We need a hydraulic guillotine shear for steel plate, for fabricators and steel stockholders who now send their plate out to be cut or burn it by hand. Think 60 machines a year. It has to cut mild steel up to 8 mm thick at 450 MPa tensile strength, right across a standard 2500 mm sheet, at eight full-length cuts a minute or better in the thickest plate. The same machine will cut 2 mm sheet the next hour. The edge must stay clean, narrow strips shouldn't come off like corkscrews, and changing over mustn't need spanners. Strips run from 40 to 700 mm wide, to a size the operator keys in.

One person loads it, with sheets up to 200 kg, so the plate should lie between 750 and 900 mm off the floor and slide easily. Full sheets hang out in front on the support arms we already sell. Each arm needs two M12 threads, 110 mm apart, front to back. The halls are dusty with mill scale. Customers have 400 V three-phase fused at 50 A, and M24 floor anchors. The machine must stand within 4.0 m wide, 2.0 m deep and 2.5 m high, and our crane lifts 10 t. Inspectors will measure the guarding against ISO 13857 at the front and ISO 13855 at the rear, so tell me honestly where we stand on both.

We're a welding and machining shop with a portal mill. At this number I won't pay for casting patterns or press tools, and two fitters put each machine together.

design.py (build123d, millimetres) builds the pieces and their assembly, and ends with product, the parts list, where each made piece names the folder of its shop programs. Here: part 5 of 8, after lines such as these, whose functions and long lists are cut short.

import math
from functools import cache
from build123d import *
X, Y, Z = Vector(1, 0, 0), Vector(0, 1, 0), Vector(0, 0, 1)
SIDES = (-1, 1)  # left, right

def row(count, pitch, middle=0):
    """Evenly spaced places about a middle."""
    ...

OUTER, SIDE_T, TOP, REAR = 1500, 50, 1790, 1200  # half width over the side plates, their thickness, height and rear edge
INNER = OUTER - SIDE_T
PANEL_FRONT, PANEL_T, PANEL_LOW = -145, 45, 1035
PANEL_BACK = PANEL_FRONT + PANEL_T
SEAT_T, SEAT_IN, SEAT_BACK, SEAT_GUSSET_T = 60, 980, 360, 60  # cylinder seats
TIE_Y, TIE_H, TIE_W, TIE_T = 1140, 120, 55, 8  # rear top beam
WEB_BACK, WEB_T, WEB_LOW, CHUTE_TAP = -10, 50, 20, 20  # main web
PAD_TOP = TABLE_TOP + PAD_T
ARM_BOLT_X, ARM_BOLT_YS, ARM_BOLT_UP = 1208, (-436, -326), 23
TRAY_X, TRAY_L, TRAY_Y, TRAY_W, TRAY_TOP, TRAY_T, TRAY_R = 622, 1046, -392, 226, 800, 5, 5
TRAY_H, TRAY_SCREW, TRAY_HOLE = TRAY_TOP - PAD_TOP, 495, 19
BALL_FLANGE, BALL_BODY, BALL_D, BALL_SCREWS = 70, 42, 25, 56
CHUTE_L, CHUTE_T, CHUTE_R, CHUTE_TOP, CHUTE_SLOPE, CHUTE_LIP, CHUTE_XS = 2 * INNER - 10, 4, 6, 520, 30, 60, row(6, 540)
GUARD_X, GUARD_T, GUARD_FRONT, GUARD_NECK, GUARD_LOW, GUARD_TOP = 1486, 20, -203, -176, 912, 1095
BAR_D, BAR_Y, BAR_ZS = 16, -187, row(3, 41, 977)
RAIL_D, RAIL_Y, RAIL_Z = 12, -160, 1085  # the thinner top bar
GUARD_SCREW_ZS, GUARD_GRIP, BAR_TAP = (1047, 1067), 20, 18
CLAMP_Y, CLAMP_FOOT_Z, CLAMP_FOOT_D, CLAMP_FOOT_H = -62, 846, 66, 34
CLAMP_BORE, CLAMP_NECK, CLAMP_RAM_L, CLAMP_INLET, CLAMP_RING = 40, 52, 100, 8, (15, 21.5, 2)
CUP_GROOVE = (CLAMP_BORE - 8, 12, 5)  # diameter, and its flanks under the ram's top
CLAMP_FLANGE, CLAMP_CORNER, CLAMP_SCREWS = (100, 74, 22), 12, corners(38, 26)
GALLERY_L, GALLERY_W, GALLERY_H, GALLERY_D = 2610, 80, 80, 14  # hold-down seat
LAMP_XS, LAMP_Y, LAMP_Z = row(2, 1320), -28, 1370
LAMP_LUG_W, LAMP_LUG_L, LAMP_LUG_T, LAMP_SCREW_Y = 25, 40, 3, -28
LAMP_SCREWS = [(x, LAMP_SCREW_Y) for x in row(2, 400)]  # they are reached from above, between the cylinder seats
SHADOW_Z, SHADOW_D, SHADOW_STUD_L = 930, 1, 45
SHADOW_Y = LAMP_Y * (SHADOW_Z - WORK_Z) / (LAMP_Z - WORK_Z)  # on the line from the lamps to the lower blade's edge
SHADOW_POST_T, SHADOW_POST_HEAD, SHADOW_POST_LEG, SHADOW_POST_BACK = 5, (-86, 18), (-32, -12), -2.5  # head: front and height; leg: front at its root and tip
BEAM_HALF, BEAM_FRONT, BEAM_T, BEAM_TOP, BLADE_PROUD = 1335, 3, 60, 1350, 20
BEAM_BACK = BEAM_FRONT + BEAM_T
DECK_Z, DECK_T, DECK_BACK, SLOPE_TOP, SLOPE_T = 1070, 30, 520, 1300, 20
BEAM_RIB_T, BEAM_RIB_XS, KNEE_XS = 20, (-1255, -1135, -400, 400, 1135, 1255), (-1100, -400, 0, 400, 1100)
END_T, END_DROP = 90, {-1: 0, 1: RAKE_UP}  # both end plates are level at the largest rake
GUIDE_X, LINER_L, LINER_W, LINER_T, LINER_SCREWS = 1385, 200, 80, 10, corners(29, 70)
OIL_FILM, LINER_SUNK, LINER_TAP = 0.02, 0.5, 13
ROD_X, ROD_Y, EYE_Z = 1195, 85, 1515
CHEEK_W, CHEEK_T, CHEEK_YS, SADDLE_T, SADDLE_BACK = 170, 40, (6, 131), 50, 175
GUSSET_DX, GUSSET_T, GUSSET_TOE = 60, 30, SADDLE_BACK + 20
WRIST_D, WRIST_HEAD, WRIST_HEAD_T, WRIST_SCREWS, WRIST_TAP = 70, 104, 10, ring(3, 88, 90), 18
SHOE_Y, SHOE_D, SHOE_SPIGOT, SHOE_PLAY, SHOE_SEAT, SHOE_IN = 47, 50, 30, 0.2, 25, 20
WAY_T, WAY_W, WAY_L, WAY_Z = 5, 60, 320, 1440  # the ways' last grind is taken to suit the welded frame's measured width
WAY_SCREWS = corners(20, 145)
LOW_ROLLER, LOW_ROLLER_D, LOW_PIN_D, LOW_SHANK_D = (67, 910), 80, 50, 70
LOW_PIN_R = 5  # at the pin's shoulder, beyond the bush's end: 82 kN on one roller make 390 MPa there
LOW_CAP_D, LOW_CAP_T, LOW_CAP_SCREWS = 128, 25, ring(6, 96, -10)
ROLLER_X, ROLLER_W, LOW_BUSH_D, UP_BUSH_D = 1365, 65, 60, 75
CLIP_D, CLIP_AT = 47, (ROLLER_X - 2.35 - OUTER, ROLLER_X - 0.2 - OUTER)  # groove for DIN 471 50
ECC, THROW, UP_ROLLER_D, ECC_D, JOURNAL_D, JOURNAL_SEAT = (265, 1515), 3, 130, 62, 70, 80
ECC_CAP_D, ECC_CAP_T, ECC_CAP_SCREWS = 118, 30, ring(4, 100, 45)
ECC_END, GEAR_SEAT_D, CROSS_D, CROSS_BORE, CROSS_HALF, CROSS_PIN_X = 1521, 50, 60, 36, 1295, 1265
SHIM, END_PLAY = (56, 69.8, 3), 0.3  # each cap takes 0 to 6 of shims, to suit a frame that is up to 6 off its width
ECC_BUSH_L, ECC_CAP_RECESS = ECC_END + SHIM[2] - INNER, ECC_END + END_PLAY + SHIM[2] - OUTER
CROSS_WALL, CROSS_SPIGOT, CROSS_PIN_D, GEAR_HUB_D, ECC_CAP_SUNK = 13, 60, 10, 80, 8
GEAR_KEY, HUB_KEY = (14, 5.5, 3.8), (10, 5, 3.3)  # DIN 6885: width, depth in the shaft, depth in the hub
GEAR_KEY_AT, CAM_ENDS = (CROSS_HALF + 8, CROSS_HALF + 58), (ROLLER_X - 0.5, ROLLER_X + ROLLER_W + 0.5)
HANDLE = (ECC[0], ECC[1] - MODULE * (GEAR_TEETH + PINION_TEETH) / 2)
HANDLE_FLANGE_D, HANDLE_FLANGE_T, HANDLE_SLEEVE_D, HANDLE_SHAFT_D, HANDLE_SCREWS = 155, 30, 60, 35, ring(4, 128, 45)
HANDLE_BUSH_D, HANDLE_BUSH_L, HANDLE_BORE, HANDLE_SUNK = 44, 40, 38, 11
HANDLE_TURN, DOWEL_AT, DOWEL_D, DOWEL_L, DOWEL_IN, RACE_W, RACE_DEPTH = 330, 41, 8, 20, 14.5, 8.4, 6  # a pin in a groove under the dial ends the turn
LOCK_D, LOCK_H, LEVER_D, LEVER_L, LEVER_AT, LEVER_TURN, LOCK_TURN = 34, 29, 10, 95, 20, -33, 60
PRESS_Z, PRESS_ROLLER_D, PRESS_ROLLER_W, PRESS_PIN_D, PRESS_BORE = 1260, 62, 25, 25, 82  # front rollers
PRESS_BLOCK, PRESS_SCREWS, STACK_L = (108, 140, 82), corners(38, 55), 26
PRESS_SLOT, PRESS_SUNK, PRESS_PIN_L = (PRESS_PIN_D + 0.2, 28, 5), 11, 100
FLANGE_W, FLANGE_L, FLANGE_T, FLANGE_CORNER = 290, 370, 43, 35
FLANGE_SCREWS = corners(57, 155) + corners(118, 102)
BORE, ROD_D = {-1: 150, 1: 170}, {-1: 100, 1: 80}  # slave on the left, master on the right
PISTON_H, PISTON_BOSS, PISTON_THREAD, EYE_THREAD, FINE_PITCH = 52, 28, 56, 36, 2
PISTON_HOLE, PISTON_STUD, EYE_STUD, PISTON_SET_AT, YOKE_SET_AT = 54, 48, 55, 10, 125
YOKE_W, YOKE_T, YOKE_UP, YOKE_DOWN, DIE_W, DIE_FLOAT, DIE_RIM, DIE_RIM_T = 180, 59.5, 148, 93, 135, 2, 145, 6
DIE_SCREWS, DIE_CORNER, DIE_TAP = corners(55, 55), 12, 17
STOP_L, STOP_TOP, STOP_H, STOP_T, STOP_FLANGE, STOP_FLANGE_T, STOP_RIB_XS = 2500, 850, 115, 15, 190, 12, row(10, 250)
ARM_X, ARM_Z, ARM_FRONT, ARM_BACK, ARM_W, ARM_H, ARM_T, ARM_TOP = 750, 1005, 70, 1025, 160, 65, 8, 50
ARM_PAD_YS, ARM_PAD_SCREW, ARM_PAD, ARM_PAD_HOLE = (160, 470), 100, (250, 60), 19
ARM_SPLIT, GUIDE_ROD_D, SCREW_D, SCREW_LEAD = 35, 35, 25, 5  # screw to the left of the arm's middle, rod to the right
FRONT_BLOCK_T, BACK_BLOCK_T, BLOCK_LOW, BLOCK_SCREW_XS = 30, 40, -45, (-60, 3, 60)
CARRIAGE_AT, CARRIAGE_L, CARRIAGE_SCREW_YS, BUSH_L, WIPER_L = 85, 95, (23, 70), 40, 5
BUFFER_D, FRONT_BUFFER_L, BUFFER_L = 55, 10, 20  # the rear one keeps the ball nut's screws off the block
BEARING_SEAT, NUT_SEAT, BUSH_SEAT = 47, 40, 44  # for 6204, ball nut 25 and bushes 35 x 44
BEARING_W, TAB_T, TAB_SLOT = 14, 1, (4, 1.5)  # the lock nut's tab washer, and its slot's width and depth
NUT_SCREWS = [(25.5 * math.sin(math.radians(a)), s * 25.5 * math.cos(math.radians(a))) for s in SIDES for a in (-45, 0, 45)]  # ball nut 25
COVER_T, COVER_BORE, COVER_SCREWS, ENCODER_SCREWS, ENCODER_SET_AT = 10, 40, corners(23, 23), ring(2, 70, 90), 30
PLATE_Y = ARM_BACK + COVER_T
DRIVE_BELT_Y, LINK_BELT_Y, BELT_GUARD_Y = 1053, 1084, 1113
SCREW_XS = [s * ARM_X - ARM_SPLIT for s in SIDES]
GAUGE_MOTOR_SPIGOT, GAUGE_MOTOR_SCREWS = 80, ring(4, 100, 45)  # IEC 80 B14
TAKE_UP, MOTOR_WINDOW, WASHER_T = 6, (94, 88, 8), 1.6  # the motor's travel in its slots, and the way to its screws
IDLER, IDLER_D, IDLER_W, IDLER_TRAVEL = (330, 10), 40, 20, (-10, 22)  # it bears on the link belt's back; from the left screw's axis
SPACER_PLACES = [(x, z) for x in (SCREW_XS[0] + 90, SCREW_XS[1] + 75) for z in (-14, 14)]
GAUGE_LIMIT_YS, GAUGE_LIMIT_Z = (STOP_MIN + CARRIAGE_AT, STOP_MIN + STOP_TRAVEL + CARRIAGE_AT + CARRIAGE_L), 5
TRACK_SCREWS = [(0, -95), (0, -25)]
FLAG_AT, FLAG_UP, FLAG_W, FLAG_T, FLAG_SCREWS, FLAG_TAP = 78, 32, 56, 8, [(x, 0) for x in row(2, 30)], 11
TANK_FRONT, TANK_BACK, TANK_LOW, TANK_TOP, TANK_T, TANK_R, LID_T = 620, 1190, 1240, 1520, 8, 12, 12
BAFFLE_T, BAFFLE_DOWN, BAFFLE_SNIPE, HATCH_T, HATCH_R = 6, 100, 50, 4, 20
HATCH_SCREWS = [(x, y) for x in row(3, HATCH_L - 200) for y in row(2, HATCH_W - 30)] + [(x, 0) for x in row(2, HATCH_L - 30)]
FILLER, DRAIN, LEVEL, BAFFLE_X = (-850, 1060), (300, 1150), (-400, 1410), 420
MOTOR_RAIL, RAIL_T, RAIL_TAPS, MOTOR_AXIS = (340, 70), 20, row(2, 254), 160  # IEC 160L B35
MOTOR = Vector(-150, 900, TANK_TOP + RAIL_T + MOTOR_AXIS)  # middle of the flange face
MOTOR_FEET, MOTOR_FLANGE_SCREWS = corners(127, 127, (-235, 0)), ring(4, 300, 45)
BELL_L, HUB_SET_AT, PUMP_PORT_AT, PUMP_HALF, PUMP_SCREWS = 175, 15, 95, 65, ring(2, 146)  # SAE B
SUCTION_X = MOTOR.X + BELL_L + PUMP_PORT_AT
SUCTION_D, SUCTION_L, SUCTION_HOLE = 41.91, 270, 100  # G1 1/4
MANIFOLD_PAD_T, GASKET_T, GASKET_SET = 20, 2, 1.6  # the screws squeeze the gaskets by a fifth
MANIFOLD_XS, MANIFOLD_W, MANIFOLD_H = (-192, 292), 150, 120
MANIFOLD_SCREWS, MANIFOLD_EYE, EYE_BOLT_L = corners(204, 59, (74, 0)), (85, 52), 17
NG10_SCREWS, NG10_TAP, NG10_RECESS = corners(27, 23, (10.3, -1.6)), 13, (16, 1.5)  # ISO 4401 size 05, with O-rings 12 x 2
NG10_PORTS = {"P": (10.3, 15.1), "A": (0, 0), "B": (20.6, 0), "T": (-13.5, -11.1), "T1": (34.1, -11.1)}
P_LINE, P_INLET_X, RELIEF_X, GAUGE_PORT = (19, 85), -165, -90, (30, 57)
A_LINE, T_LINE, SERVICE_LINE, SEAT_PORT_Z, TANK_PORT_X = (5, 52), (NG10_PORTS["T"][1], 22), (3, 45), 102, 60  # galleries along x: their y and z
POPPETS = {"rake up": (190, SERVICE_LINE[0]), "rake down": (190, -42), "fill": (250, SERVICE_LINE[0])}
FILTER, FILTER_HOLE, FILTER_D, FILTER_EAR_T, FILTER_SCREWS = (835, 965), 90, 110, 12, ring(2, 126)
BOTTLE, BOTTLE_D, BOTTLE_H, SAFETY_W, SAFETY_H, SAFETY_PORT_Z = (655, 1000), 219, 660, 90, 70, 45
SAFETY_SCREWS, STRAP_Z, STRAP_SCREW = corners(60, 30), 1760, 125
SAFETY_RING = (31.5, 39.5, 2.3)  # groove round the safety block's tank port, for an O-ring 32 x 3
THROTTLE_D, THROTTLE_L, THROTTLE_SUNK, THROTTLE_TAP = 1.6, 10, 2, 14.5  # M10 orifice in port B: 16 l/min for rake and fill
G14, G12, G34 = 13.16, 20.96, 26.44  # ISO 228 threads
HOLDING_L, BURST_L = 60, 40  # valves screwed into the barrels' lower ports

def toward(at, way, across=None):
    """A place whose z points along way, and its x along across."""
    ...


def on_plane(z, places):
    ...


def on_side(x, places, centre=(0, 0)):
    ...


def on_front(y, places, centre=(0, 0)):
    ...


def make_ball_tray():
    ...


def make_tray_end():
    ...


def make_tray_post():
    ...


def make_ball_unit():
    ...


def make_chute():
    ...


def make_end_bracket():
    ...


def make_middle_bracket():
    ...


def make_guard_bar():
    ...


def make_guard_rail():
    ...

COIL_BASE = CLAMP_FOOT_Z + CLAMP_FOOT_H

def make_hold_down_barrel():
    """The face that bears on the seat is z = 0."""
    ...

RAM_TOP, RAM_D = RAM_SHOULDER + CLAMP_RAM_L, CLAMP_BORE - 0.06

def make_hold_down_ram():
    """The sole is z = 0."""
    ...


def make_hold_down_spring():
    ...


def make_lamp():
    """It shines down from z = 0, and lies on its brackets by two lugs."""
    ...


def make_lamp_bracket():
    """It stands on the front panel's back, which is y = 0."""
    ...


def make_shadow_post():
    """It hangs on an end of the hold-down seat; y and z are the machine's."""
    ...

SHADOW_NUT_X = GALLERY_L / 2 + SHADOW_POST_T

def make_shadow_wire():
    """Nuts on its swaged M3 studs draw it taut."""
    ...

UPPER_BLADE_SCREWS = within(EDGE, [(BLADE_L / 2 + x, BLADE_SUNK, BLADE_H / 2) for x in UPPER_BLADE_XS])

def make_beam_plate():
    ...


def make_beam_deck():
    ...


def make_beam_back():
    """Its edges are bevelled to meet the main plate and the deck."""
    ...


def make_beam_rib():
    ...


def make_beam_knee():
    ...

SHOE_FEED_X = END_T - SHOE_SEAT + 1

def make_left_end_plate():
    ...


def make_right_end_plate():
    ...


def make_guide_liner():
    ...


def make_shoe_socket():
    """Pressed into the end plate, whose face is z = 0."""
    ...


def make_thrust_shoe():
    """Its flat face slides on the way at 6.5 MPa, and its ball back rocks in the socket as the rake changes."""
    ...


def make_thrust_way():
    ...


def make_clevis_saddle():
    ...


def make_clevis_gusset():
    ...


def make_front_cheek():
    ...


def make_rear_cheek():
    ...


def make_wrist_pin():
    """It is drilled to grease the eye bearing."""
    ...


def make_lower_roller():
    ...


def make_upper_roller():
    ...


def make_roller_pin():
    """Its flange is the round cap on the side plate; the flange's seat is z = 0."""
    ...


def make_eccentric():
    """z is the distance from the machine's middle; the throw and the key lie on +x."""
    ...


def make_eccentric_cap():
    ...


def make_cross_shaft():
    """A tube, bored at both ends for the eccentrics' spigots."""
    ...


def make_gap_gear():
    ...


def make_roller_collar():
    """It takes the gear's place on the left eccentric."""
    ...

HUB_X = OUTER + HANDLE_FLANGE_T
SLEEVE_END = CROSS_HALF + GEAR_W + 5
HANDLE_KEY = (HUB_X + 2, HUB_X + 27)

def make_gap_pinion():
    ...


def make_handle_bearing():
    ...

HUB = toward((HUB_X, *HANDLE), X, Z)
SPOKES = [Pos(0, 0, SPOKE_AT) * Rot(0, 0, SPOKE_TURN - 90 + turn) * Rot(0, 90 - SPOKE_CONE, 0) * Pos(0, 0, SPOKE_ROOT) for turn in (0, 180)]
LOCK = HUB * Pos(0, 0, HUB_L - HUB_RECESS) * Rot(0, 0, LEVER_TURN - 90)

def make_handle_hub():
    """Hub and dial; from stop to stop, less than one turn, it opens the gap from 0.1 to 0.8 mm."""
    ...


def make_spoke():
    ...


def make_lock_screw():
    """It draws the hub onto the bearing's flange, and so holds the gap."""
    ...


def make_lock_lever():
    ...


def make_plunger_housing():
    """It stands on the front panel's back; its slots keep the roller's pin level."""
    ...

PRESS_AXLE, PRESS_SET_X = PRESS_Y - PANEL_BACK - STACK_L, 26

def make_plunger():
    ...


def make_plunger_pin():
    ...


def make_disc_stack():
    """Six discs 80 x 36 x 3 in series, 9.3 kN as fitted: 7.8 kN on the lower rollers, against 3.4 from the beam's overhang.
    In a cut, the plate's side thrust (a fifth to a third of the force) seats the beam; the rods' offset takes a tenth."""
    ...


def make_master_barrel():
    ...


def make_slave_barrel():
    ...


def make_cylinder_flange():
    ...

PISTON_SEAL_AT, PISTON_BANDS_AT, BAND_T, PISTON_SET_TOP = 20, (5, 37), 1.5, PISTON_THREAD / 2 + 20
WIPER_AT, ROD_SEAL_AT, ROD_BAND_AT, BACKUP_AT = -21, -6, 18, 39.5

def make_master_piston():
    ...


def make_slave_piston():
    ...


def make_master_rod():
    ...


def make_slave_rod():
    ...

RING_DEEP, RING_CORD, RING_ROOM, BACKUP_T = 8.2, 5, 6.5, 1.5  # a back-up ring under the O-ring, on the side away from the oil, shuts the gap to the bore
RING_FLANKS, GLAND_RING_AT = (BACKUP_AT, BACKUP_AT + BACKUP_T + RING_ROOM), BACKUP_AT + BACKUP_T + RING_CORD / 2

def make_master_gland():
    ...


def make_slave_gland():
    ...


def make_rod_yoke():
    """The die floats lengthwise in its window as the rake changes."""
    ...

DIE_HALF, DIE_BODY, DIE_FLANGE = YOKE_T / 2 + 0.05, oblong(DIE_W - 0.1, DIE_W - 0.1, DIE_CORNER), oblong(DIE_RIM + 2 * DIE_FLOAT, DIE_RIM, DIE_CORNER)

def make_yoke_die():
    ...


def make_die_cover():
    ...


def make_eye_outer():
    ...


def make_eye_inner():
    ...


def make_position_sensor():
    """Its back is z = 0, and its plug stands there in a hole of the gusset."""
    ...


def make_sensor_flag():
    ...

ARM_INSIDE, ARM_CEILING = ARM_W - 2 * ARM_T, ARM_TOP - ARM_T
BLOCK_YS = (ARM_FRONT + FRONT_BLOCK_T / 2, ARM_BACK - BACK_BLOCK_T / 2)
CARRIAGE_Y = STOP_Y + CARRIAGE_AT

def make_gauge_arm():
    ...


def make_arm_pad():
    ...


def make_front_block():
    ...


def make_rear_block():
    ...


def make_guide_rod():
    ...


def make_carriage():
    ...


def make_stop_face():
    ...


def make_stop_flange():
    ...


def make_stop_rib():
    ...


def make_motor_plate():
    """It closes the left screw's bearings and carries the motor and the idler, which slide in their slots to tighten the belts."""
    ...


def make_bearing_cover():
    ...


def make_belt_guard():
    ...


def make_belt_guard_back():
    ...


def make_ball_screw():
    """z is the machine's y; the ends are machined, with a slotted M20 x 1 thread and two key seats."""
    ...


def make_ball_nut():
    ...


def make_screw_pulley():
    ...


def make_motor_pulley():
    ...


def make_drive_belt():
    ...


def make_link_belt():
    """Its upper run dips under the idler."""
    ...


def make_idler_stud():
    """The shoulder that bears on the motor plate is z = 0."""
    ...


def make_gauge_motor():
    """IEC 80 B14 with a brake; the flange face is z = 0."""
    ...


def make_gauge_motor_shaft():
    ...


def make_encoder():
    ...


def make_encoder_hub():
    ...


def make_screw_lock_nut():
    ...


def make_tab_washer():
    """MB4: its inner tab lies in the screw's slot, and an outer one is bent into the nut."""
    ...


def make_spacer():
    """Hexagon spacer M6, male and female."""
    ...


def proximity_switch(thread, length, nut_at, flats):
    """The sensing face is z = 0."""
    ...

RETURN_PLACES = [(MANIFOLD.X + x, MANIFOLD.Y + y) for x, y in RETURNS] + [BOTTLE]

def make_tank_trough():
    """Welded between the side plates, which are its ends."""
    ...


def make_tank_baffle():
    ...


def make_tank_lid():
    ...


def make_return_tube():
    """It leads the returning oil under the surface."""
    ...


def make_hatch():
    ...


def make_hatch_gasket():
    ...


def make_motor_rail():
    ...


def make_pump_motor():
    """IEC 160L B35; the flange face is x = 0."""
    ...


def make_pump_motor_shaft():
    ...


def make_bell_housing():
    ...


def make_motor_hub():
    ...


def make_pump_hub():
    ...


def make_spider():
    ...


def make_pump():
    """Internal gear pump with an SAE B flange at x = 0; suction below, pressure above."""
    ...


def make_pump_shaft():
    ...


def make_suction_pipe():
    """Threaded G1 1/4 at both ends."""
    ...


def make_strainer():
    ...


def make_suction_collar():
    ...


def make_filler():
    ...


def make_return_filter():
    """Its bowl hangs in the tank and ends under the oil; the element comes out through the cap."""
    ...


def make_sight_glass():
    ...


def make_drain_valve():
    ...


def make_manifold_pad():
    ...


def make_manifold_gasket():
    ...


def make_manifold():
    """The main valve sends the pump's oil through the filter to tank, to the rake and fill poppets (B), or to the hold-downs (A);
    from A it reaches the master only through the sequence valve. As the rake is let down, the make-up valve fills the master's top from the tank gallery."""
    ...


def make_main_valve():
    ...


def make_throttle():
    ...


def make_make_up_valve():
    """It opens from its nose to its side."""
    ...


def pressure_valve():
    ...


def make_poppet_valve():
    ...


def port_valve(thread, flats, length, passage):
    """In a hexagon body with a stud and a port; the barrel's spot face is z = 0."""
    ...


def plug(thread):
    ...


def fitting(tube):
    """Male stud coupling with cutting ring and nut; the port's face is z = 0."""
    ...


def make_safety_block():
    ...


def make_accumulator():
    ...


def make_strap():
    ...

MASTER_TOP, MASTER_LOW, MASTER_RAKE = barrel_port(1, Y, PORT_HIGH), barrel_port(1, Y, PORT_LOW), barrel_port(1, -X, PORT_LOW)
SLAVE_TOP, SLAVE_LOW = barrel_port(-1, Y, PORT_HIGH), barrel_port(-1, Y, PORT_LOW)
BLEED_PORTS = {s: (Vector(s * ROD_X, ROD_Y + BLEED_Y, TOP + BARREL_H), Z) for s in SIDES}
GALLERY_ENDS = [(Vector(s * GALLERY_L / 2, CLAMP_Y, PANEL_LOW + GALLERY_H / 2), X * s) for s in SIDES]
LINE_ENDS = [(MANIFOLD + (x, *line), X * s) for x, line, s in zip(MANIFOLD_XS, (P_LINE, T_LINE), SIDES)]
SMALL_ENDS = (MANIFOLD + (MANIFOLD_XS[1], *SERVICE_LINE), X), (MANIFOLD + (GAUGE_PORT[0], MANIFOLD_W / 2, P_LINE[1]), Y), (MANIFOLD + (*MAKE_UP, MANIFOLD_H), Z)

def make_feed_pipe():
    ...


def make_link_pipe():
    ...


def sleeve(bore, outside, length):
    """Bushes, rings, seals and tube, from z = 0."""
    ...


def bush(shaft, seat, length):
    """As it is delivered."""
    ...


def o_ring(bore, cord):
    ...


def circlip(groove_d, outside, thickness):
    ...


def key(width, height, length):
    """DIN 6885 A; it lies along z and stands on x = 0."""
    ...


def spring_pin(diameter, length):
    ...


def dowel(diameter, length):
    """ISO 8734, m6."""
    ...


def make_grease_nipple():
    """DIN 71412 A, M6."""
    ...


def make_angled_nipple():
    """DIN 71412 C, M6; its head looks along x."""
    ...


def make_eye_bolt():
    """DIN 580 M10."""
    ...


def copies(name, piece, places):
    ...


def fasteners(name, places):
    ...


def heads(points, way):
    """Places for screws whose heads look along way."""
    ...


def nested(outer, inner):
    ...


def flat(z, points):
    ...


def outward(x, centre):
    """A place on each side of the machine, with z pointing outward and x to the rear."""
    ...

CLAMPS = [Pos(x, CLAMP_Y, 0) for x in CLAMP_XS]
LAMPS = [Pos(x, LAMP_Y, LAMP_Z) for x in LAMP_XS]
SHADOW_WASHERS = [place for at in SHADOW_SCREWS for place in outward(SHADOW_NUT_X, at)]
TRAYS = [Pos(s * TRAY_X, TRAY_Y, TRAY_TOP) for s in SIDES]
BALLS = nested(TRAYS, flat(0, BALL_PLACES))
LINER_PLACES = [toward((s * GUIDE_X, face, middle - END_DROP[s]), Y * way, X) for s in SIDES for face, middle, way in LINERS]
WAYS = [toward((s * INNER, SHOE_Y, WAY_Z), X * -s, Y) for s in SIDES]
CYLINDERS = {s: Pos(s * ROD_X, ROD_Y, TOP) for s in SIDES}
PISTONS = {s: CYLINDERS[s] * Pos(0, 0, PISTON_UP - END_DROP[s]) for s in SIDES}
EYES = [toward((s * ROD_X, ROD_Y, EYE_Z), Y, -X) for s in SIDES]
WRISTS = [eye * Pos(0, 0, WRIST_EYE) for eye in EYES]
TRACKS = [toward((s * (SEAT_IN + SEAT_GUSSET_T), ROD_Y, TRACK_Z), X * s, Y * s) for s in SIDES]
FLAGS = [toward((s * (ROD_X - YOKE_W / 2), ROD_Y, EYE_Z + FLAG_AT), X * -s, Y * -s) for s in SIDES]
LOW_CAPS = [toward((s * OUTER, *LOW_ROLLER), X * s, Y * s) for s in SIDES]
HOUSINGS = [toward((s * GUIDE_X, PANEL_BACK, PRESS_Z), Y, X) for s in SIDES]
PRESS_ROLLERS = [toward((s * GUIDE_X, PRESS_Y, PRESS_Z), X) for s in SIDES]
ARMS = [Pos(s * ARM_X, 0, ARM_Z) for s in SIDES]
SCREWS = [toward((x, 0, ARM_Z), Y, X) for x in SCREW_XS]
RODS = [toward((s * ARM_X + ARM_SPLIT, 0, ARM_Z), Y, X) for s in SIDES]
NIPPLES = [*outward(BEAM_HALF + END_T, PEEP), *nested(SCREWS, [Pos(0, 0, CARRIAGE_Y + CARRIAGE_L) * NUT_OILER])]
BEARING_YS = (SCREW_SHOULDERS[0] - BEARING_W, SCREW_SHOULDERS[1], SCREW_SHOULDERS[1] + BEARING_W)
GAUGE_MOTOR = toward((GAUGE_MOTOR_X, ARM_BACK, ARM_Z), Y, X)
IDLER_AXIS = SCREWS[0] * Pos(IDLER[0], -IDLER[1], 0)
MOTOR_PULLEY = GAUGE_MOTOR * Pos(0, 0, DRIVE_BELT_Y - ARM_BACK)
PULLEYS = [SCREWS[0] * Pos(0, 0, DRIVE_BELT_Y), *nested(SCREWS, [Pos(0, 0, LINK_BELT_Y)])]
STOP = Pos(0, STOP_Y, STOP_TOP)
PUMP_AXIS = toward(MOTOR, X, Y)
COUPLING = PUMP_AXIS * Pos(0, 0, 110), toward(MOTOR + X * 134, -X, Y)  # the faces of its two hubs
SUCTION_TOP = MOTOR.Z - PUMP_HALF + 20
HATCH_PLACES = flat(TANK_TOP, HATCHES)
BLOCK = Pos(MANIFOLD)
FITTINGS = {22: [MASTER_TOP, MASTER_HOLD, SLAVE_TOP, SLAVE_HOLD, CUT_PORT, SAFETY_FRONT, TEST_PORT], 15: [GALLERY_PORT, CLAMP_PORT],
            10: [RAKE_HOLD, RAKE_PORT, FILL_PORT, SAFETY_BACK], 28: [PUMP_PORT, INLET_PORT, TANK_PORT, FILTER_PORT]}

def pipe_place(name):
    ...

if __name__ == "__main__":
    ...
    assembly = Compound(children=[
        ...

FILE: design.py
        *fasteners("Arm bolt", [Pos(s * ARM_BOLT_X, y, PAD_TOP + ARM_BOLT_UP) for s in SIDES for y in ARM_BOLT_YS]),  # Arm bolt
        *copies("Ball tray", make_ball_tray(), TRAYS),  # Ball tray
        *copies("Tray end", make_tray_end(), nested(TRAYS, [Pos(x, 0, 0) for x in row(2, TRAY_L - TRAY_T)])),  # Tray end
        *copies("Tray post", make_tray_post(), nested(TRAYS, [Pos(s * TRAY_SCREW, 0, -TRAY_H) for s in SIDES])),  # Tray post
        *fasteners("Tray screw", nested(TRAYS, [Pos(s * TRAY_SCREW, 0, -TRAY_T) for s in SIDES])),  # Tray screw
        *copies("Ball unit", make_ball_unit(), BALLS),  # Ball unit
        *fasteners("Ball unit screw", nested(BALLS, [Pos(x, 0, 3) for x in row(2, BALL_SCREWS)])),  # Ball unit screw
        *copies("Chute", make_chute(), [Pos(0, WEB_BACK, 0)]),  # Chute
        *fasteners("Chute screw", heads([(x, WEB_BACK + CHUTE_T, CHUTE_TOP + CHUTE_LIP / 2) for x in CHUTE_XS], Y)),  # Chute screw
        # Finger guard
        *copies("End bracket", make_end_bracket(), [Pos(s * GUARD_X, 0, 0) for s in SIDES]),  # End bracket
        *copies("Middle bracket", make_middle_bracket(), [Pos()]),  # Middle bracket
        *copies("Guard bar", make_guard_bar(), heads([(0, BAR_Y, z) for z in BAR_ZS], X)),  # Guard bar
        *copies("Guard rail", make_guard_rail(), heads([(0, RAIL_Y, RAIL_Z)], X)),  # Guard rail
        *fasteners("Bar screw", [toward((s * (GUARD_X + GUARD_T / 2), *at), X * s) for s in SIDES for at in [(BAR_Y, z) for z in BAR_ZS] + [(RAIL_Y, RAIL_Z)]]),  # Bar screw
        *fasteners("Guard screw", heads([(x, PANEL_FRONT - GUARD_GRIP, z) for x in row(3, GUARD_X) for z in GUARD_SCREW_ZS], -Y)),  # Guard screw
        # Hold-downs
        *copies("Hold-down barrel", make_hold_down_barrel(), nested(CLAMPS, [Pos(0, 0, PANEL_LOW)])),  # Hold-down barrel
        *copies("Hold-down ram", make_hold_down_ram(), nested(CLAMPS, [Pos(0, 0, CLAMP_FOOT_Z)])),  # Hold-down ram
        *copies("Hold-down seal", sleeve(CUP_GROOVE[0], CLAMP_BORE + 1.4, 6.5), nested(CLAMPS, [Pos(0, 0, CLAMP_FOOT_Z + RAM_TOP - CUP_GROOVE[1])])),  # Hold-down seal
        *copies("Hold-down spring", make_hold_down_spring(), nested(CLAMPS, [Pos(0, 0, COIL_BASE)])),  # Hold-down spring
        *copies("Hold-down O-ring", o_ring(16, 2.5), nested(CLAMPS, [Pos(0, 0, PANEL_LOW - 1)])),  # Hold-down O-ring
        *fasteners("Hold-down screw", nested(CLAMPS, heads(on_plane(PANEL_LOW - CLAMP_FLANGE[2], CLAMP_SCREWS), -Z))),  # Hold-down screw
        *copies("Lamp bracket", make_lamp_bracket(), [Pos(x + dx, PANEL_BACK, LAMP_Z) for x in LAMP_XS for dx, _ in LAMP_SCREWS]),  # Lamp bracket
        *copies("Cut line lamp", make_lamp(), LAMPS),  # Cut line lamp
        *fasteners("Lamp screw", nested(LAMPS, flat(LAMP_LUG_T, LAMP_SCREWS))),  # Lamp screw
        *copies("Shadow post", make_shadow_post(), [Pos(x, 0, 0) for x in row(2, GALLERY_L + SHADOW_POST_T)]),  # Shadow post
        *copies("Shadow post washer", sleeve(5.3, 10, 1), SHADOW_WASHERS),  # Shadow post washer
        *fasteners("Shadow post screw", nested(SHADOW_WASHERS, [Pos(0, 0, 1)])),  # Shadow post screw
        *copies("Shadow wire", make_shadow_wire(), heads([(0, SHADOW_Y, SHADOW_Z)], X)),  # Shadow wire
        *fasteners("Shadow wire nut", outward(SHADOW_NUT_X, (SHADOW_Y, SHADOW_Z))),  # Shadow wire nut
        # Blade beam
        *copies("Beam plate", make_beam_plate(), [Pos()]),  # Beam plate
        *copies("Beam deck", make_beam_deck(), [Pos(0, 0, DECK_Z)]),  # Beam deck
        *copies("Beam back", make_beam_back(), [Pos()]),  # Beam back
        *copies("Beam rib", make_beam_rib(), [Pos(x, 0, 0) for x in BEAM_RIB_XS]),  # Beam rib
        *copies("Beam knee", make_beam_knee(), [Pos(x, BEAM_BACK, DECK_Z) for x in KNEE_XS]),  # Beam knee
        *copies("Left end plate", make_left_end_plate(), [Pos(-BEAM_HALF, 0, 0)]),  # Left end plate
        *copies("Right end plate", make_right_end_plate(), [Pos(BEAM_HALF, 0, 0)]),  # Right end plate
        *copies("Clevis saddle", make_clevis_saddle(), [Pos(s * ROD_X, 0, BEAM_TOP) for s in SIDES]),  # Clevis saddle
        *copies("Clevis gusset", make_clevis_gusset(), [Pos(s * ROD_X + e * GUSSET_DX, 0, 0) for s in SIDES for e in SIDES]),  # Clevis gusset
        *copies("Front cheek", make_front_cheek(), [Pos(s * ROD_X, CHEEK_YS[0], EYE_Z) for s in SIDES]),  # Front cheek
        *copies("Rear cheek", make_rear_cheek(), [Pos(s * ROD_X, CHEEK_YS[1], EYE_Z) for s in SIDES]),  # Rear cheek
        *copies("Wrist pin", make_wrist_pin(), WRISTS),  # Wrist pin
        *fasteners("Wrist pin screw", nested(WRISTS, flat(WRIST_HEAD_T, WRIST_SCREWS))),  # Wrist pin screw
        *copies("Grease nipple", make_grease_nipple(), NIPPLES),  # Grease nipple
        *copies("Angled nipple", make_angled_nipple(), [pin * Pos(0, 0, WRIST_HEAD_T) * Rot(0, 0, 90 - 90 * s) for pin, s in zip(WRISTS, SIDES)]),  # Angled nipple
        *fasteners("Drilling plug", heads([(s * (BEAM_HALF + SHOE_FEED_X), BEAM_FRONT + LINER_T, EYE_Z) for s in SIDES], -Y)),  # Drilling plug
        *copies("Guide liner", make_guide_liner(), LINER_PLACES),  # Guide liner
        *fasteners("Liner screw", nested(LINER_PLACES, flat(-LINER_SUNK, LINER_SCREWS))),  # Liner screw
        *copies("Thrust shoe", make_thrust_shoe(), outward(BEAM_HALF + END_T, (SHOE_Y, EYE_Z))),  # Thrust shoe
        *copies("Shoe socket", make_shoe_socket(), outward(BEAM_HALF + END_T, (SHOE_Y, EYE_Z))),  # Shoe socket
        *copies("Thrust way", make_thrust_way(), WAYS),  # Thrust way
        *fasteners("Way screw", nested(WAYS, flat(WAY_T, WAY_SCREWS))),  # Way screw
        *fasteners("Upper blade screw", heads(UPPER_BLADE_SCREWS, -Y)),  # Upper blade screw
        # Guide rollers and blade gap
        *copies("Roller pin", make_roller_pin(), LOW_CAPS),  # Roller pin
        *fasteners("Roller pin screw", nested(LOW_CAPS, flat(LOW_CAP_T, LOW_CAP_SCREWS))),  # Roller pin screw
        *copies("Lower roller", make_lower_roller(), outward(ROLLER_X, LOW_ROLLER)),  # Lower roller
        *copies("Lower roller bush", bush(LOW_PIN_D, LOW_BUSH_D, ROLLER_W - LOW_PIN_R), outward(ROLLER_X, LOW_ROLLER)),  # Lower roller bush
        *copies("Roller circlip", circlip(CLIP_D, 58, 2), outward(ROLLER_X - 2.25, LOW_ROLLER)),  # Roller circlip
        *copies("Eccentric", make_eccentric(), outward(0, ECC)),  # Eccentric
        *copies("Eccentric bush", bush(JOURNAL_D, JOURNAL_SEAT, ECC_BUSH_L), outward(INNER, ECC)),  # Eccentric bush
        *copies("Eccentric shim", sleeve(*SHIM), outward(ECC_END + END_PLAY, ECC)),  # Eccentric shim
        *copies("Eccentric cap", make_eccentric_cap(), outward(OUTER, ECC)),  # Eccentric cap
        *fasteners("Eccentric cap screw", nested(outward(OUTER, ECC), flat(ECC_CAP_T - ECC_CAP_SUNK, ECC_CAP_SCREWS))),  # Eccentric cap screw
        *copies("Upper roller", make_upper_roller(), outward(ROLLER_X, (ECC[0] + THROW, ECC[1]))),  # Upper roller
        *copies("Upper roller bush", bush(ECC_D, UP_BUSH_D, ROLLER_W), outward(ROLLER_X, (ECC[0] + THROW, ECC[1]))),  # Upper roller bush
        *copies("Cross shaft", make_cross_shaft(), outward(0, ECC)[1:]),  # Cross shaft
        *copies("Cross pin", spring_pin(10, CROSS_D), heads([(s * CROSS_PIN_X, ECC[0] - 30, ECC[1]) for s in SIDES], Y)),  # Cross pin
        *copies("Gear key", key(14, 9, 50), nested(outward(GEAR_KEY_AT[0], ECC), [Pos(GEAR_SEAT_D / 2 - GEAR_KEY[1], 0, 0)])),  # Gear key
        *copies("Roller collar", make_roller_collar(), outward(CROSS_HALF, ECC)[:1]),  # Roller collar
        *copies("Gap gear", make_gap_gear(), outward(CROSS_HALF, ECC)[1:]),  # Gap gear

        *copies("Gap pinion", make_gap_pinion(), [HUB * Pos(0, 0, CROSS_HALF - HUB_X)]),  # Gap pinion
        *copies("Handle bearing", make_handle_bearing(), outward(OUTER, HANDLE)[1:]),  # Handle bearing
        *copies("Handle bush", bush(HANDLE_SHAFT_D, HANDLE_BUSH_D, HANDLE_BUSH_L), heads(on_side(SLEEVE_END + 1, [HANDLE]) + on_side(HUB_X - HANDLE_BUSH_L - 1, [HANDLE]), X)),  # Handle bush
        *fasteners("Handle bearing screw", heads(on_side(HUB_X - HANDLE_SUNK, HANDLE_SCREWS, HANDLE), X)),  # Handle bearing screw
        *copies("Handle key", key(10, 8, 25), [HUB * Pos(HANDLE_SHAFT_D / 2 - HUB_KEY[1], 0, HANDLE_KEY[0] - HUB_X)]),  # Handle key
        *copies("Handle stop pin", dowel(DOWEL_D, DOWEL_L), [HUB * Pos(DOWEL_AT, 0, -DOWEL_IN)]),  # Handle stop pin
        *copies("Handle hub", make_handle_hub(), [HUB]),  # Handle hub
        *copies("Spoke", make_spoke(), nested([HUB], SPOKES)),  # Spoke
        *copies("Lock screw", make_lock_screw(), [LOCK]),  # Lock screw
        *copies("Lock lever", make_lock_lever(), [LOCK * toward((0, 0, LEVER_AT), X)]),  # Lock lever
        *copies("Plunger housing", make_plunger_housing(), HOUSINGS),  # Plunger housing
        *fasteners("Housing screw", nested(HOUSINGS, flat(PRESS_BLOCK[2] - PRESS_SUNK, PRESS_SCREWS))),  # Housing screw
        *copies("Disc spring stack", make_disc_stack(), HOUSINGS),  # Disc spring stack
        *copies("Plunger", make_plunger(), nested(HOUSINGS, [Pos(0, 0, STACK_L)])),  # Plunger
        *copies("Plunger pin", make_plunger_pin(), PRESS_ROLLERS),  # Plunger pin
        *fasteners("Pin set screw", nested(HOUSINGS, [Pos(PRESS_SET_X, 0, STACK_L + PRESS_AXLE + PRESS_PIN_D / 2 + 6)])),  # Pin set screw
        *copies("Front roller hub", sleeve(PRESS_PIN_D, 38, PRESS_ROLLER_W), nested(PRESS_ROLLERS, [Pos(0, 0, -PRESS_ROLLER_W / 2)])),  # Front roller hub
        *copies("Front roller", sleeve(38.05, PRESS_ROLLER_D, PRESS_ROLLER_W - 1), nested(PRESS_ROLLERS, [Pos(0, 0, 0.5 - PRESS_ROLLER_W / 2)])),  # Front roller
        # Main cylinders
        *copies("Cylinder flange", make_cylinder_flange(), CYLINDERS.values()),  # Cylinder flange
        *fasteners("Cylinder screw", nested(CYLINDERS.values(), flat(FLANGE_T, FLANGE_SCREWS))),  # Cylinder screw
        *copies("Bleed screw", plug(G14), [toward(*p) for p in BLEED_PORTS.values()]),  # Bleed screw
        *copies("Slave holding valve", port_valve(G12, 36, HOLDING_L, 15), [toward(*SLAVE_LOW)]),  # Slave holding valve
        *copies("Master holding valve", port_valve(G12, 36, HOLDING_L, 15), [toward(*MASTER_LOW)]),  # Master holding valve
        *copies("Burst valve", port_valve(G14, 19, BURST_L, 7), [toward(*MASTER_RAKE)]),  # Burst valve
        *copies("Slave barrel", make_slave_barrel(), [CYLINDERS[-1]]),  # Slave barrel
        *copies("Slave gland", make_slave_gland(), [CYLINDERS[-1]]),  # Slave gland
        *copies("Slave back-up ring", sleeve(BORE[-1] - RING_DEEP, BORE[-1], BACKUP_T), [CYLINDERS[-1] * Pos(0, 0, BACKUP_AT)]),  # Slave back-up ring
        *copies("Slave gland O-ring", o_ring(BORE[-1] - 9, RING_CORD), [CYLINDERS[-1] * Pos(0, 0, GLAND_RING_AT)]),  # Slave gland O-ring
        *copies("Slave wiper", sleeve(ROD_D[-1] - 1.4, ROD_D[-1] + 8, 6), [CYLINDERS[-1] * Pos(0, 0, WIPER_AT)]),  # Slave wiper
        *copies("Slave rod seal", sleeve(ROD_D[-1] - 1.6, ROD_D[-1] + 15, 11.5), [CYLINDERS[-1] * Pos(0, 0, ROD_SEAL_AT)]),  # Slave rod seal
        *copies("Slave rod band", sleeve(ROD_D[-1], ROD_D[-1] + 2 * BAND_T, 25), [CYLINDERS[-1] * Pos(0, 0, ROD_BAND_AT)]),  # Slave rod band
        *copies("Slave piston", make_slave_piston(), [PISTONS[-1]]),  # Slave piston
        *copies("Slave piston seal", sleeve(BORE[-1] - 15, BORE[-1] + 1.6, 11.5), [PISTONS[-1] * Pos(0, 0, PISTON_SEAL_AT)]),  # Slave piston seal
        *copies("Slave piston band", sleeve(BORE[-1] - 2 * BAND_T, BORE[-1] - 0.06, 10), [PISTONS[-1] * Pos(0, 0, z) for z in PISTON_BANDS_AT]),  # Slave piston band
        *copies("Slave rod", make_slave_rod(), [Pos(-ROD_X, ROD_Y, EYE_Z + YOKE_UP)]),  # Slave rod
        *copies("Master barrel", make_master_barrel(), [CYLINDERS[1]]),  # Master barrel
        *copies("Master gland", make_master_gland(), [CYLINDERS[1]]),  # Master gland
        *copies("Master back-up ring", sleeve(BORE[1] - RING_DEEP, BORE[1], BACKUP_T), [CYLINDERS[1] * Pos(0, 0, BACKUP_AT)]),  # Master back-up ring
        *copies("Master gland O-ring", o_ring(BORE[1] - 9, RING_CORD), [CYLINDERS[1] * Pos(0, 0, GLAND_RING_AT)]),  # Master gland O-ring
        *copies("Master wiper", sleeve(ROD_D[1] - 1.4, ROD_D[1] + 8, 6), [CYLINDERS[1] * Pos(0, 0, WIPER_AT)]),  # Master wiper
        *copies("Master rod seal", sleeve(ROD_D[1] - 1.6, ROD_D[1] + 15, 11.5), [CYLINDERS[1] * Pos(0, 0, ROD_SEAL_AT)]),  # Master rod seal
        *copies("Master rod band", sleeve(ROD_D[1], ROD_D[1] + 2 * BAND_T, 25), [CYLINDERS[1] * Pos(0, 0, ROD_BAND_AT)]),  # Master rod band
        *copies("Master piston", make_master_piston(), [PISTONS[1]]),  # Master piston
        *copies("Master piston seal", sleeve(BORE[1] - 15, BORE[1] + 1.6, 11.5), [PISTONS[1] * Pos(0, 0, PISTON_SEAL_AT)]),  # Master piston seal
        *copies("Master piston band", sleeve(BORE[1] - 2 * BAND_T, BORE[1] - 0.06, 10), [PISTONS[1] * Pos(0, 0, z) for z in PISTON_BANDS_AT]),  # Master piston band
        *copies("Master rod", make_master_rod(), [Pos(ROD_X, ROD_Y, EYE_Z + YOKE_UP)]),  # Master rod
        *copies("Rod yoke", make_rod_yoke(), [Pos(s * ROD_X, ROD_Y, EYE_Z) for s in SIDES]),  # Rod yoke
        *fasteners("Yoke set screw", heads([(s * ROD_X, ROD_Y + EYE_THREAD / 2 + 12, EYE_Z + YOKE_SET_AT) for s in SIDES], Y)),  # Yoke set screw
        *fasteners("Piston set screw", nested(PISTONS.values(), heads([(PISTON_THREAD / 2 + 16, 0, PISTON_SET_AT)], X))),  # Piston set screw
        *copies("Yoke die", make_yoke_die(), EYES),  # Yoke die
        *copies("Die cover", make_die_cover(), nested(EYES, [Pos(0, 0, DIE_HALF)])),  # Die cover
        *fasteners("Die screw", nested(EYES, flat(DIE_HALF + DIE_RIM_T, DIE_SCREWS))),  # Die screw
        *copies("Eye bearing outer", make_eye_outer(), EYES),  # Eye bearing outer
        *copies("Eye bearing inner", make_eye_inner(), EYES),  # Eye bearing inner
        # Back gauge
        *copies("Gauge arm", make_gauge_arm(), ARMS),  # Gauge arm
        *copies("Arm pad", make_arm_pad(), nested(ARMS, [Pos(0, y, ARM_TOP) for y in ARM_PAD_YS])),  # Arm pad
        *fasteners("Gauge arm screw", nested(ARMS, heads([(s * ARM_PAD_SCREW, y, ARM_TOP) for s in SIDES for y in ARM_PAD_YS], -Z))),  # Gauge arm screw
        *copies("Front block", make_front_block(), nested(ARMS, [Pos(0, BLOCK_YS[0], 0)])),  # Front block
        *copies("Rear block", make_rear_block(), nested(ARMS, [Pos(0, BLOCK_YS[1], 0)])),  # Rear block
        *fasteners("End block screw", nested(ARMS, [Pos(x, y, ARM_TOP) for x in BLOCK_SCREW_XS for y in BLOCK_YS])),  # End block screw
        *copies("Guide rod", make_guide_rod(), nested(RODS, [Pos(0, 0, ARM_FRONT)])),  # Guide rod
        *fasteners("Rod set screw", nested(ARMS, heads([(ARM_SPLIT, y, -GUIDE_ROD_D / 2 - 16) for y in BLOCK_YS], -Z))),  # Rod set screw
        *copies("Front buffer", sleeve(GUIDE_ROD_D - 1, BUFFER_D, FRONT_BUFFER_L), nested(RODS, [Pos(0, 0, ARM_FRONT + FRONT_BLOCK_T)])),  # Front buffer
        *copies("Buffer", sleeve(GUIDE_ROD_D - 1, BUFFER_D, BUFFER_L), nested(RODS, [Pos(0, 0, ARM_BACK - BACK_BLOCK_T - BUFFER_L)])),  # Buffer
        *copies("Carriage", make_carriage(), nested(ARMS, [Pos(0, CARRIAGE_Y, 0)])),  # Carriage
        *copies("Carriage bush", bush(GUIDE_ROD_D, BUSH_SEAT, BUSH_L), nested(RODS, [Pos(0, 0, CARRIAGE_Y + y) for y in (WIPER_L, CARRIAGE_L - WIPER_L - BUSH_L)])),  # Carriage bush
        *copies("Carriage wiper", sleeve(GUIDE_ROD_D - 1, BUSH_SEAT + 0.1, WIPER_L), nested(RODS, [Pos(0, 0, CARRIAGE_Y + y) for y in (0, CARRIAGE_L - WIPER_L)])),  # Carriage wiper
        *copies("Ball screw", make_ball_screw(), SCREWS),  # Ball screw
        *copies("Ball nut", make_ball_nut(), nested(SCREWS, [Pos(0, 0, CARRIAGE_Y + CARRIAGE_L)])),  # Ball nut
        *fasteners("Ball nut screw", nested(SCREWS, flat(CARRIAGE_Y + CARRIAGE_L + 12, NUT_SCREWS))),  # Ball nut screw
        *copies("Screw bearing inner", sleeve(20, 28.6, BEARING_W), nested(SCREWS, [Pos(0, 0, BEARING_YS[0])])),  # Screw bearing inner
        *copies("Screw bearing outer", sleeve(28.7, BEARING_SEAT, BEARING_W), nested(SCREWS, [Pos(0, 0, BEARING_YS[0])])),  # Screw bearing outer
        *copies("Fixed bearing inner", sleeve(20, 30.8, BEARING_W), nested(SCREWS, [Pos(0, 0, y) for y in BEARING_YS[1:]])),  # Fixed bearing inner
        *copies("Fixed bearing outer", sleeve(30.9, BEARING_SEAT, BEARING_W), nested(SCREWS, [Pos(0, 0, y) for y in BEARING_YS[1:]])),  # Fixed bearing outer
        *copies("Tab washer", make_tab_washer(), nested(SCREWS, [Pos(0, 0, ARM_BACK)])),  # Tab washer
        *copies("Screw lock nut", make_screw_lock_nut(), nested(SCREWS, [Pos(0, 0, ARM_BACK + TAB_T)])),  # Screw lock nut
        *copies("Pulley key", key(5, 5, 20), nested(PULLEYS, [Pos(5.5, 0, -10)])),  # Pulley key
        *copies("Motor plate", make_motor_plate(), [Pos(SCREW_XS[0], ARM_BACK, ARM_Z)]),  # Motor plate
        *copies("Bearing cover", make_bearing_cover(), [Pos(SCREW_XS[1], ARM_BACK, ARM_Z)]),  # Bearing cover
        *fasteners("Cover screw", nested(SCREWS, flat(PLATE_Y, COVER_SCREWS))),  # Cover screw
        *copies("Gauge motor", make_gauge_motor(), [GAUGE_MOTOR]),  # Gauge motor
        *copies("Gauge motor shaft", make_gauge_motor_shaft(), [GAUGE_MOTOR]),  # Gauge motor shaft
        *copies("Gauge motor washer", sleeve(6.4, 12, WASHER_T), nested([GAUGE_MOTOR], flat(COVER_T, GAUGE_MOTOR_SCREWS))),  # Gauge motor washer
        *fasteners("Gauge motor screw", nested([GAUGE_MOTOR], flat(COVER_T + WASHER_T, GAUGE_MOTOR_SCREWS))),  # Gauge motor screw
        *copies("Motor pulley", make_motor_pulley(), [MOTOR_PULLEY]),  # Motor pulley
        *copies("Screw pulley", make_screw_pulley(), PULLEYS),  # Screw pulley
        *fasteners("Pulley set screw", [*nested(PULLEYS, [toward((-17 / 2 - 6, 0, 0), -X)]), MOTOR_PULLEY * toward((-19 / 2 - 6, 0, 0), -X)]),  # Pulley set screw
        *copies("Drive belt", make_drive_belt(), [SCREWS[0] * Pos(0, 0, DRIVE_BELT_Y)]),  # Drive belt
        *copies("Link belt", make_link_belt(), [SCREWS[0] * Pos(0, 0, LINK_BELT_Y)]),  # Link belt
        *copies("Idler stud", make_idler_stud(), [IDLER_AXIS * Pos(0, 0, PLATE_Y)]),  # Idler stud
        *copies("Idler roller", sleeve(17.05, IDLER_D, IDLER_W), [IDLER_AXIS * Pos(0, 0, LINK_BELT_Y - IDLER_W / 2)]),  # Idler roller
        *copies("Idler washer", sleeve(10.5, 20, 2), [IDLER_AXIS * toward((0, 0, ARM_BACK), -Z)]),  # Idler washer
        *fasteners("Idler nut", [IDLER_AXIS * toward((0, 0, ARM_BACK - 2), -Z)]),  # Idler nut
        *copies("Encoder", make_encoder(), [SCREWS[1] * Pos(0, 0, PLATE_Y)]),  # Encoder
        *copies("Encoder hub", make_encoder_hub(), [SCREWS[1] * Pos(0, 0, PLATE_Y + 1)]),  # Encoder hub
        *fasteners("Encoder set screw", [SCREWS[1] * toward((-17 / 2 - 5, 0, PLATE_Y + 1 + ENCODER_SET_AT), -X)]),  # Encoder set screw
        *fasteners("Encoder screw", nested(SCREWS[1:], flat(PLATE_Y + 1.5, ENCODER_SCREWS))),  # Encoder screw
        *copies("Belt guard back", make_belt_guard_back(), [Pos(0, PLATE_Y, ARM_Z)]),  # Belt guard back
        *copies("Guard spacer", make_spacer(), heads(on_front(PLATE_Y + 2, SPACER_PLACES, (0, ARM_Z)), Y)),  # Guard spacer
        *copies("Belt guard", make_belt_guard(), [Pos(0, 0, ARM_Z)]),  # Belt guard
        *fasteners("Belt guard screw", heads(on_front(BELT_GUARD_Y + 2, SPACER_PLACES, (0, ARM_Z)), Y)),  # Belt guard screw
        *copies("Stop face", make_stop_face(), [STOP]),  # Stop face
        *copies("Stop flange", make_stop_flange(), [STOP]),  # Stop flange
        *copies("Stop rib", make_stop_rib(), [STOP * Pos(x, STOP_T, -STOP_FLANGE_T) for x in STOP_RIB_XS]),  # Stop rib
        *fasteners("Stop bar screw", heads([(s * ARM_X, CARRIAGE_Y + y, STOP_TOP - STOP_FLANGE_T) for s in SIDES for y in CARRIAGE_SCREW_YS], -Z)),  # Stop bar screw
        *copies("Gauge limit switch", proximity_switch(12, 50, ARM_T + 1, 17), nested(ARMS[:1], heads([(1 - ARM_INSIDE / 2, y, GAUGE_LIMIT_Z) for y in GAUGE_LIMIT_YS], -X))),  # Gauge limit switch
        *copies("Position sensor", make_position_sensor(), TRACKS),  # Position sensor
        *fasteners("Position sensor screw", nested(TRACKS, heads(on_plane(-SEAT_GUSSET_T, TRACK_SCREWS), -Z))),  # Position sensor screw
        *copies("Sensor flag", make_sensor_flag(), FLAGS),  # Sensor flag
        *fasteners("Flag screw", nested(FLAGS, flat(FLAG_T, FLAG_SCREWS))),  # Flag screw
        # Tank and power unit
        *copies("Tank trough", make_tank_trough(), [Pos()]),  # Tank trough
        *copies("Tank baffle", make_tank_baffle(), [Pos(BAFFLE_X, 0, 0)]),  # Tank baffle
        *copies("Tank lid", make_tank_lid(), [Pos(0, 0, TANK_TOP)]),  # Tank lid
        *copies("Return tube", make_return_tube(), heads(on_plane(TANK_TOP, RETURN_PLACES), -Z)),  # Return tube
        *copies("Hatch gasket", make_hatch_gasket(), HATCH_PLACES),  # Hatch gasket
        *copies("Hatch", make_hatch(), nested(HATCH_PLACES, [Pos(0, 0, GASKET_SET)])),  # Hatch
        *fasteners("Hatch screw", nested(HATCH_PLACES, flat(GASKET_SET + HATCH_T, HATCH_SCREWS))),  # Hatch screw
        *copies("Filler breather", make_filler(), flat(TANK_TOP, [FILLER])),  # Filler breather
        *copies("Sight glass", make_sight_glass(), heads(on_front(TANK_BACK, [LEVEL]), Y)),  # Sight glass
        *copies("Drain valve", make_drain_valve(), heads(on_plane(TANK_LOW, [DRAIN]), -Z)),  # Drain valve
        *copies("Motor rail", make_motor_rail(), [Pos(MOTOR.X - 235, MOTOR.Y + s * 127, TANK_TOP) for s in SIDES]),  # Motor rail
        *copies("Pump motor", make_pump_motor(), [Pos(MOTOR)]),  # Pump motor
        *copies("Pump motor shaft", make_pump_motor_shaft(), [PUMP_AXIS]),  # Pump motor shaft
        *fasteners("Motor bolt", nested([Pos(MOTOR)], flat(20 - MOTOR_AXIS, MOTOR_FEET))),  # Motor bolt
        *copies("Bell housing", make_bell_housing(), [PUMP_AXIS]),  # Bell housing
        *fasteners("Bell bolt", nested([PUMP_AXIS], heads(on_plane(-18, MOTOR_FLANGE_SCREWS), -Z))),  # Bell bolt
        *copies("Motor hub", make_motor_hub(), COUPLING[:1]),  # Motor hub
        *copies("Coupling spider", make_spider(), COUPLING[:1]),  # Coupling spider
        *copies("Pump hub", make_pump_hub(), COUPLING[1:]),  # Pump hub
        *fasteners("Hub set screw", [hub * toward((-bore / 2 - 12, 0, -HUB_SET_AT), -X) for hub, bore in zip(COUPLING, (42, 22.23))]),  # Hub set screw
        *copies("Pump", make_pump(), [Pos(MOTOR + X * BELL_L)]),  # Pump
        *copies("Pump shaft", make_pump_shaft(), [toward(MOTOR + X * BELL_L, -X, Y)]),  # Pump shaft
        *fasteners("Pump bolt", nested([PUMP_AXIS], flat(BELL_L + 16, PUMP_SCREWS))),  # Pump bolt
        *copies("Suction pipe", make_suction_pipe(), [Pos(SUCTION_X, MOTOR.Y, SUCTION_TOP - SUCTION_L)]),  # Suction pipe
        *copies("Strainer", make_strainer(), [Pos(SUCTION_X, MOTOR.Y, SUCTION_TOP - SUCTION_L)]),  # Strainer
        *copies("Suction collar", make_suction_collar(), [Pos(SUCTION_X, MOTOR.Y, TANK_TOP)]),  # Suction collar
        *copies("Manifold pad", make_manifold_pad(), [BLOCK * Pos(0, 0, -GASKET_SET - MANIFOLD_PAD_T)]),  # Manifold pad
        *copies("Manifold gasket", make_manifold_gasket(), [BLOCK * Pos(0, 0, -GASKET_SET)]),  # Manifold gasket
        *copies("Manifold", make_manifold(), [BLOCK]),  # Manifold
        *fasteners("Manifold screw", nested([BLOCK], flat(MANIFOLD_H, MANIFOLD_SCREWS))),  # Manifold screw
        *copies("Eye bolt", make_eye_bolt(), nested([BLOCK], flat(MANIFOLD_H, [MANIFOLD_EYE]))),  # Eye bolt
        *copies("Orifice", make_throttle(), nested([BLOCK], flat(MANIFOLD_H - THROTTLE_SUNK, [NG10_PORTS["B"]]))),  # Orifice
        *copies("Valve O-ring", o_ring(12, 2), nested([BLOCK], flat(MANIFOLD_H + NG10_RECESS[1] / 2, NG10_PORTS.values()))),  # Valve O-ring
        *copies("Main valve", make_main_valve(), [BLOCK * Pos(0, 0, MANIFOLD_H)]),  # Main valve
        *fasteners("Valve screw", nested([BLOCK], flat(MANIFOLD_H + 30, NG10_SCREWS))),  # Valve screw
        *copies("Relief valve", pressure_valve(), [BLOCK * toward((RELIEF_X, MANIFOLD_W / 2, P_LINE[1]), Y)]),  # Relief valve
        *copies("Sequence valve", pressure_valve(), [BLOCK * toward((MANIFOLD_XS[0], *A_LINE), -X)]),  # Sequence valve
        *copies("Make-up valve", make_make_up_valve(), [BLOCK * toward((MANIFOLD_XS[0], *T_LINE), -X)]),  # Make-up valve
        *copies("Return filter", make_return_filter(), flat(TANK_TOP, [FILTER])),  # Return filter
        *fasteners("Filter screw", nested(flat(TANK_TOP, [FILTER]), flat(FILTER_EAR_T, FILTER_SCREWS))),  # Filter screw
        *copies("Poppet valve", make_poppet_valve(), nested([BLOCK], flat(MANIFOLD_H, POPPETS.values()))),  # Poppet valve
        *copies("Large plug", plug(G12), [toward(*p) for p in (*GALLERY_ENDS, *LINE_ENDS)]),  # Large plug
        *copies("Small plug", plug(G14), [toward(*p) for p in SMALL_ENDS]),  # Small plug
        *copies("Safety block", make_safety_block(), flat(TANK_TOP, [BOTTLE])),  # Safety block
        *copies("Drain O-ring", o_ring(32, 3), flat(TANK_TOP + SAFETY_RING[2] / 2, [BOTTLE])),  # Drain O-ring
        *fasteners("Safety block screw", nested(flat(TANK_TOP, [BOTTLE]), flat(14, SAFETY_SCREWS))),  # Safety block screw
        *copies("Accumulator", make_accumulator(), flat(TANK_TOP + SAFETY_H, [BOTTLE])),  # Accumulator
        *copies("Accumulator strap", make_strap(), flat(STRAP_Z, [BOTTLE])),  # Accumulator strap
        *fasteners("Strap bolt", heads([(BOTTLE[0] + s * STRAP_SCREW, TIE_Y - 8, STRAP_Z) for s in SIDES], -Y)),  # Strap bolt
        *copies("Fitting 10", fitting(10), [toward(*p) for p in FITTINGS[10]]),  # Fitting 10
        *copies("Fitting 15", fitting(15), [toward(*p) for p in FITTINGS[15]]),  # Fitting 15
        *copies("Fitting 22", fitting(22), [toward(*p) for p in FITTINGS[22]]),  # Fitting 22
        *copies("Fitting 28", fitting(28), [toward(*p) for p in FITTINGS[28]]),  # Fitting 28
        *copies("Feed pipe", make_feed_pipe(), pipe_place("Feed pipe")),  # Feed pipe
        *copies("Link pipe", make_link_pipe(), pipe_place("Link pipe")),  # Link pipe
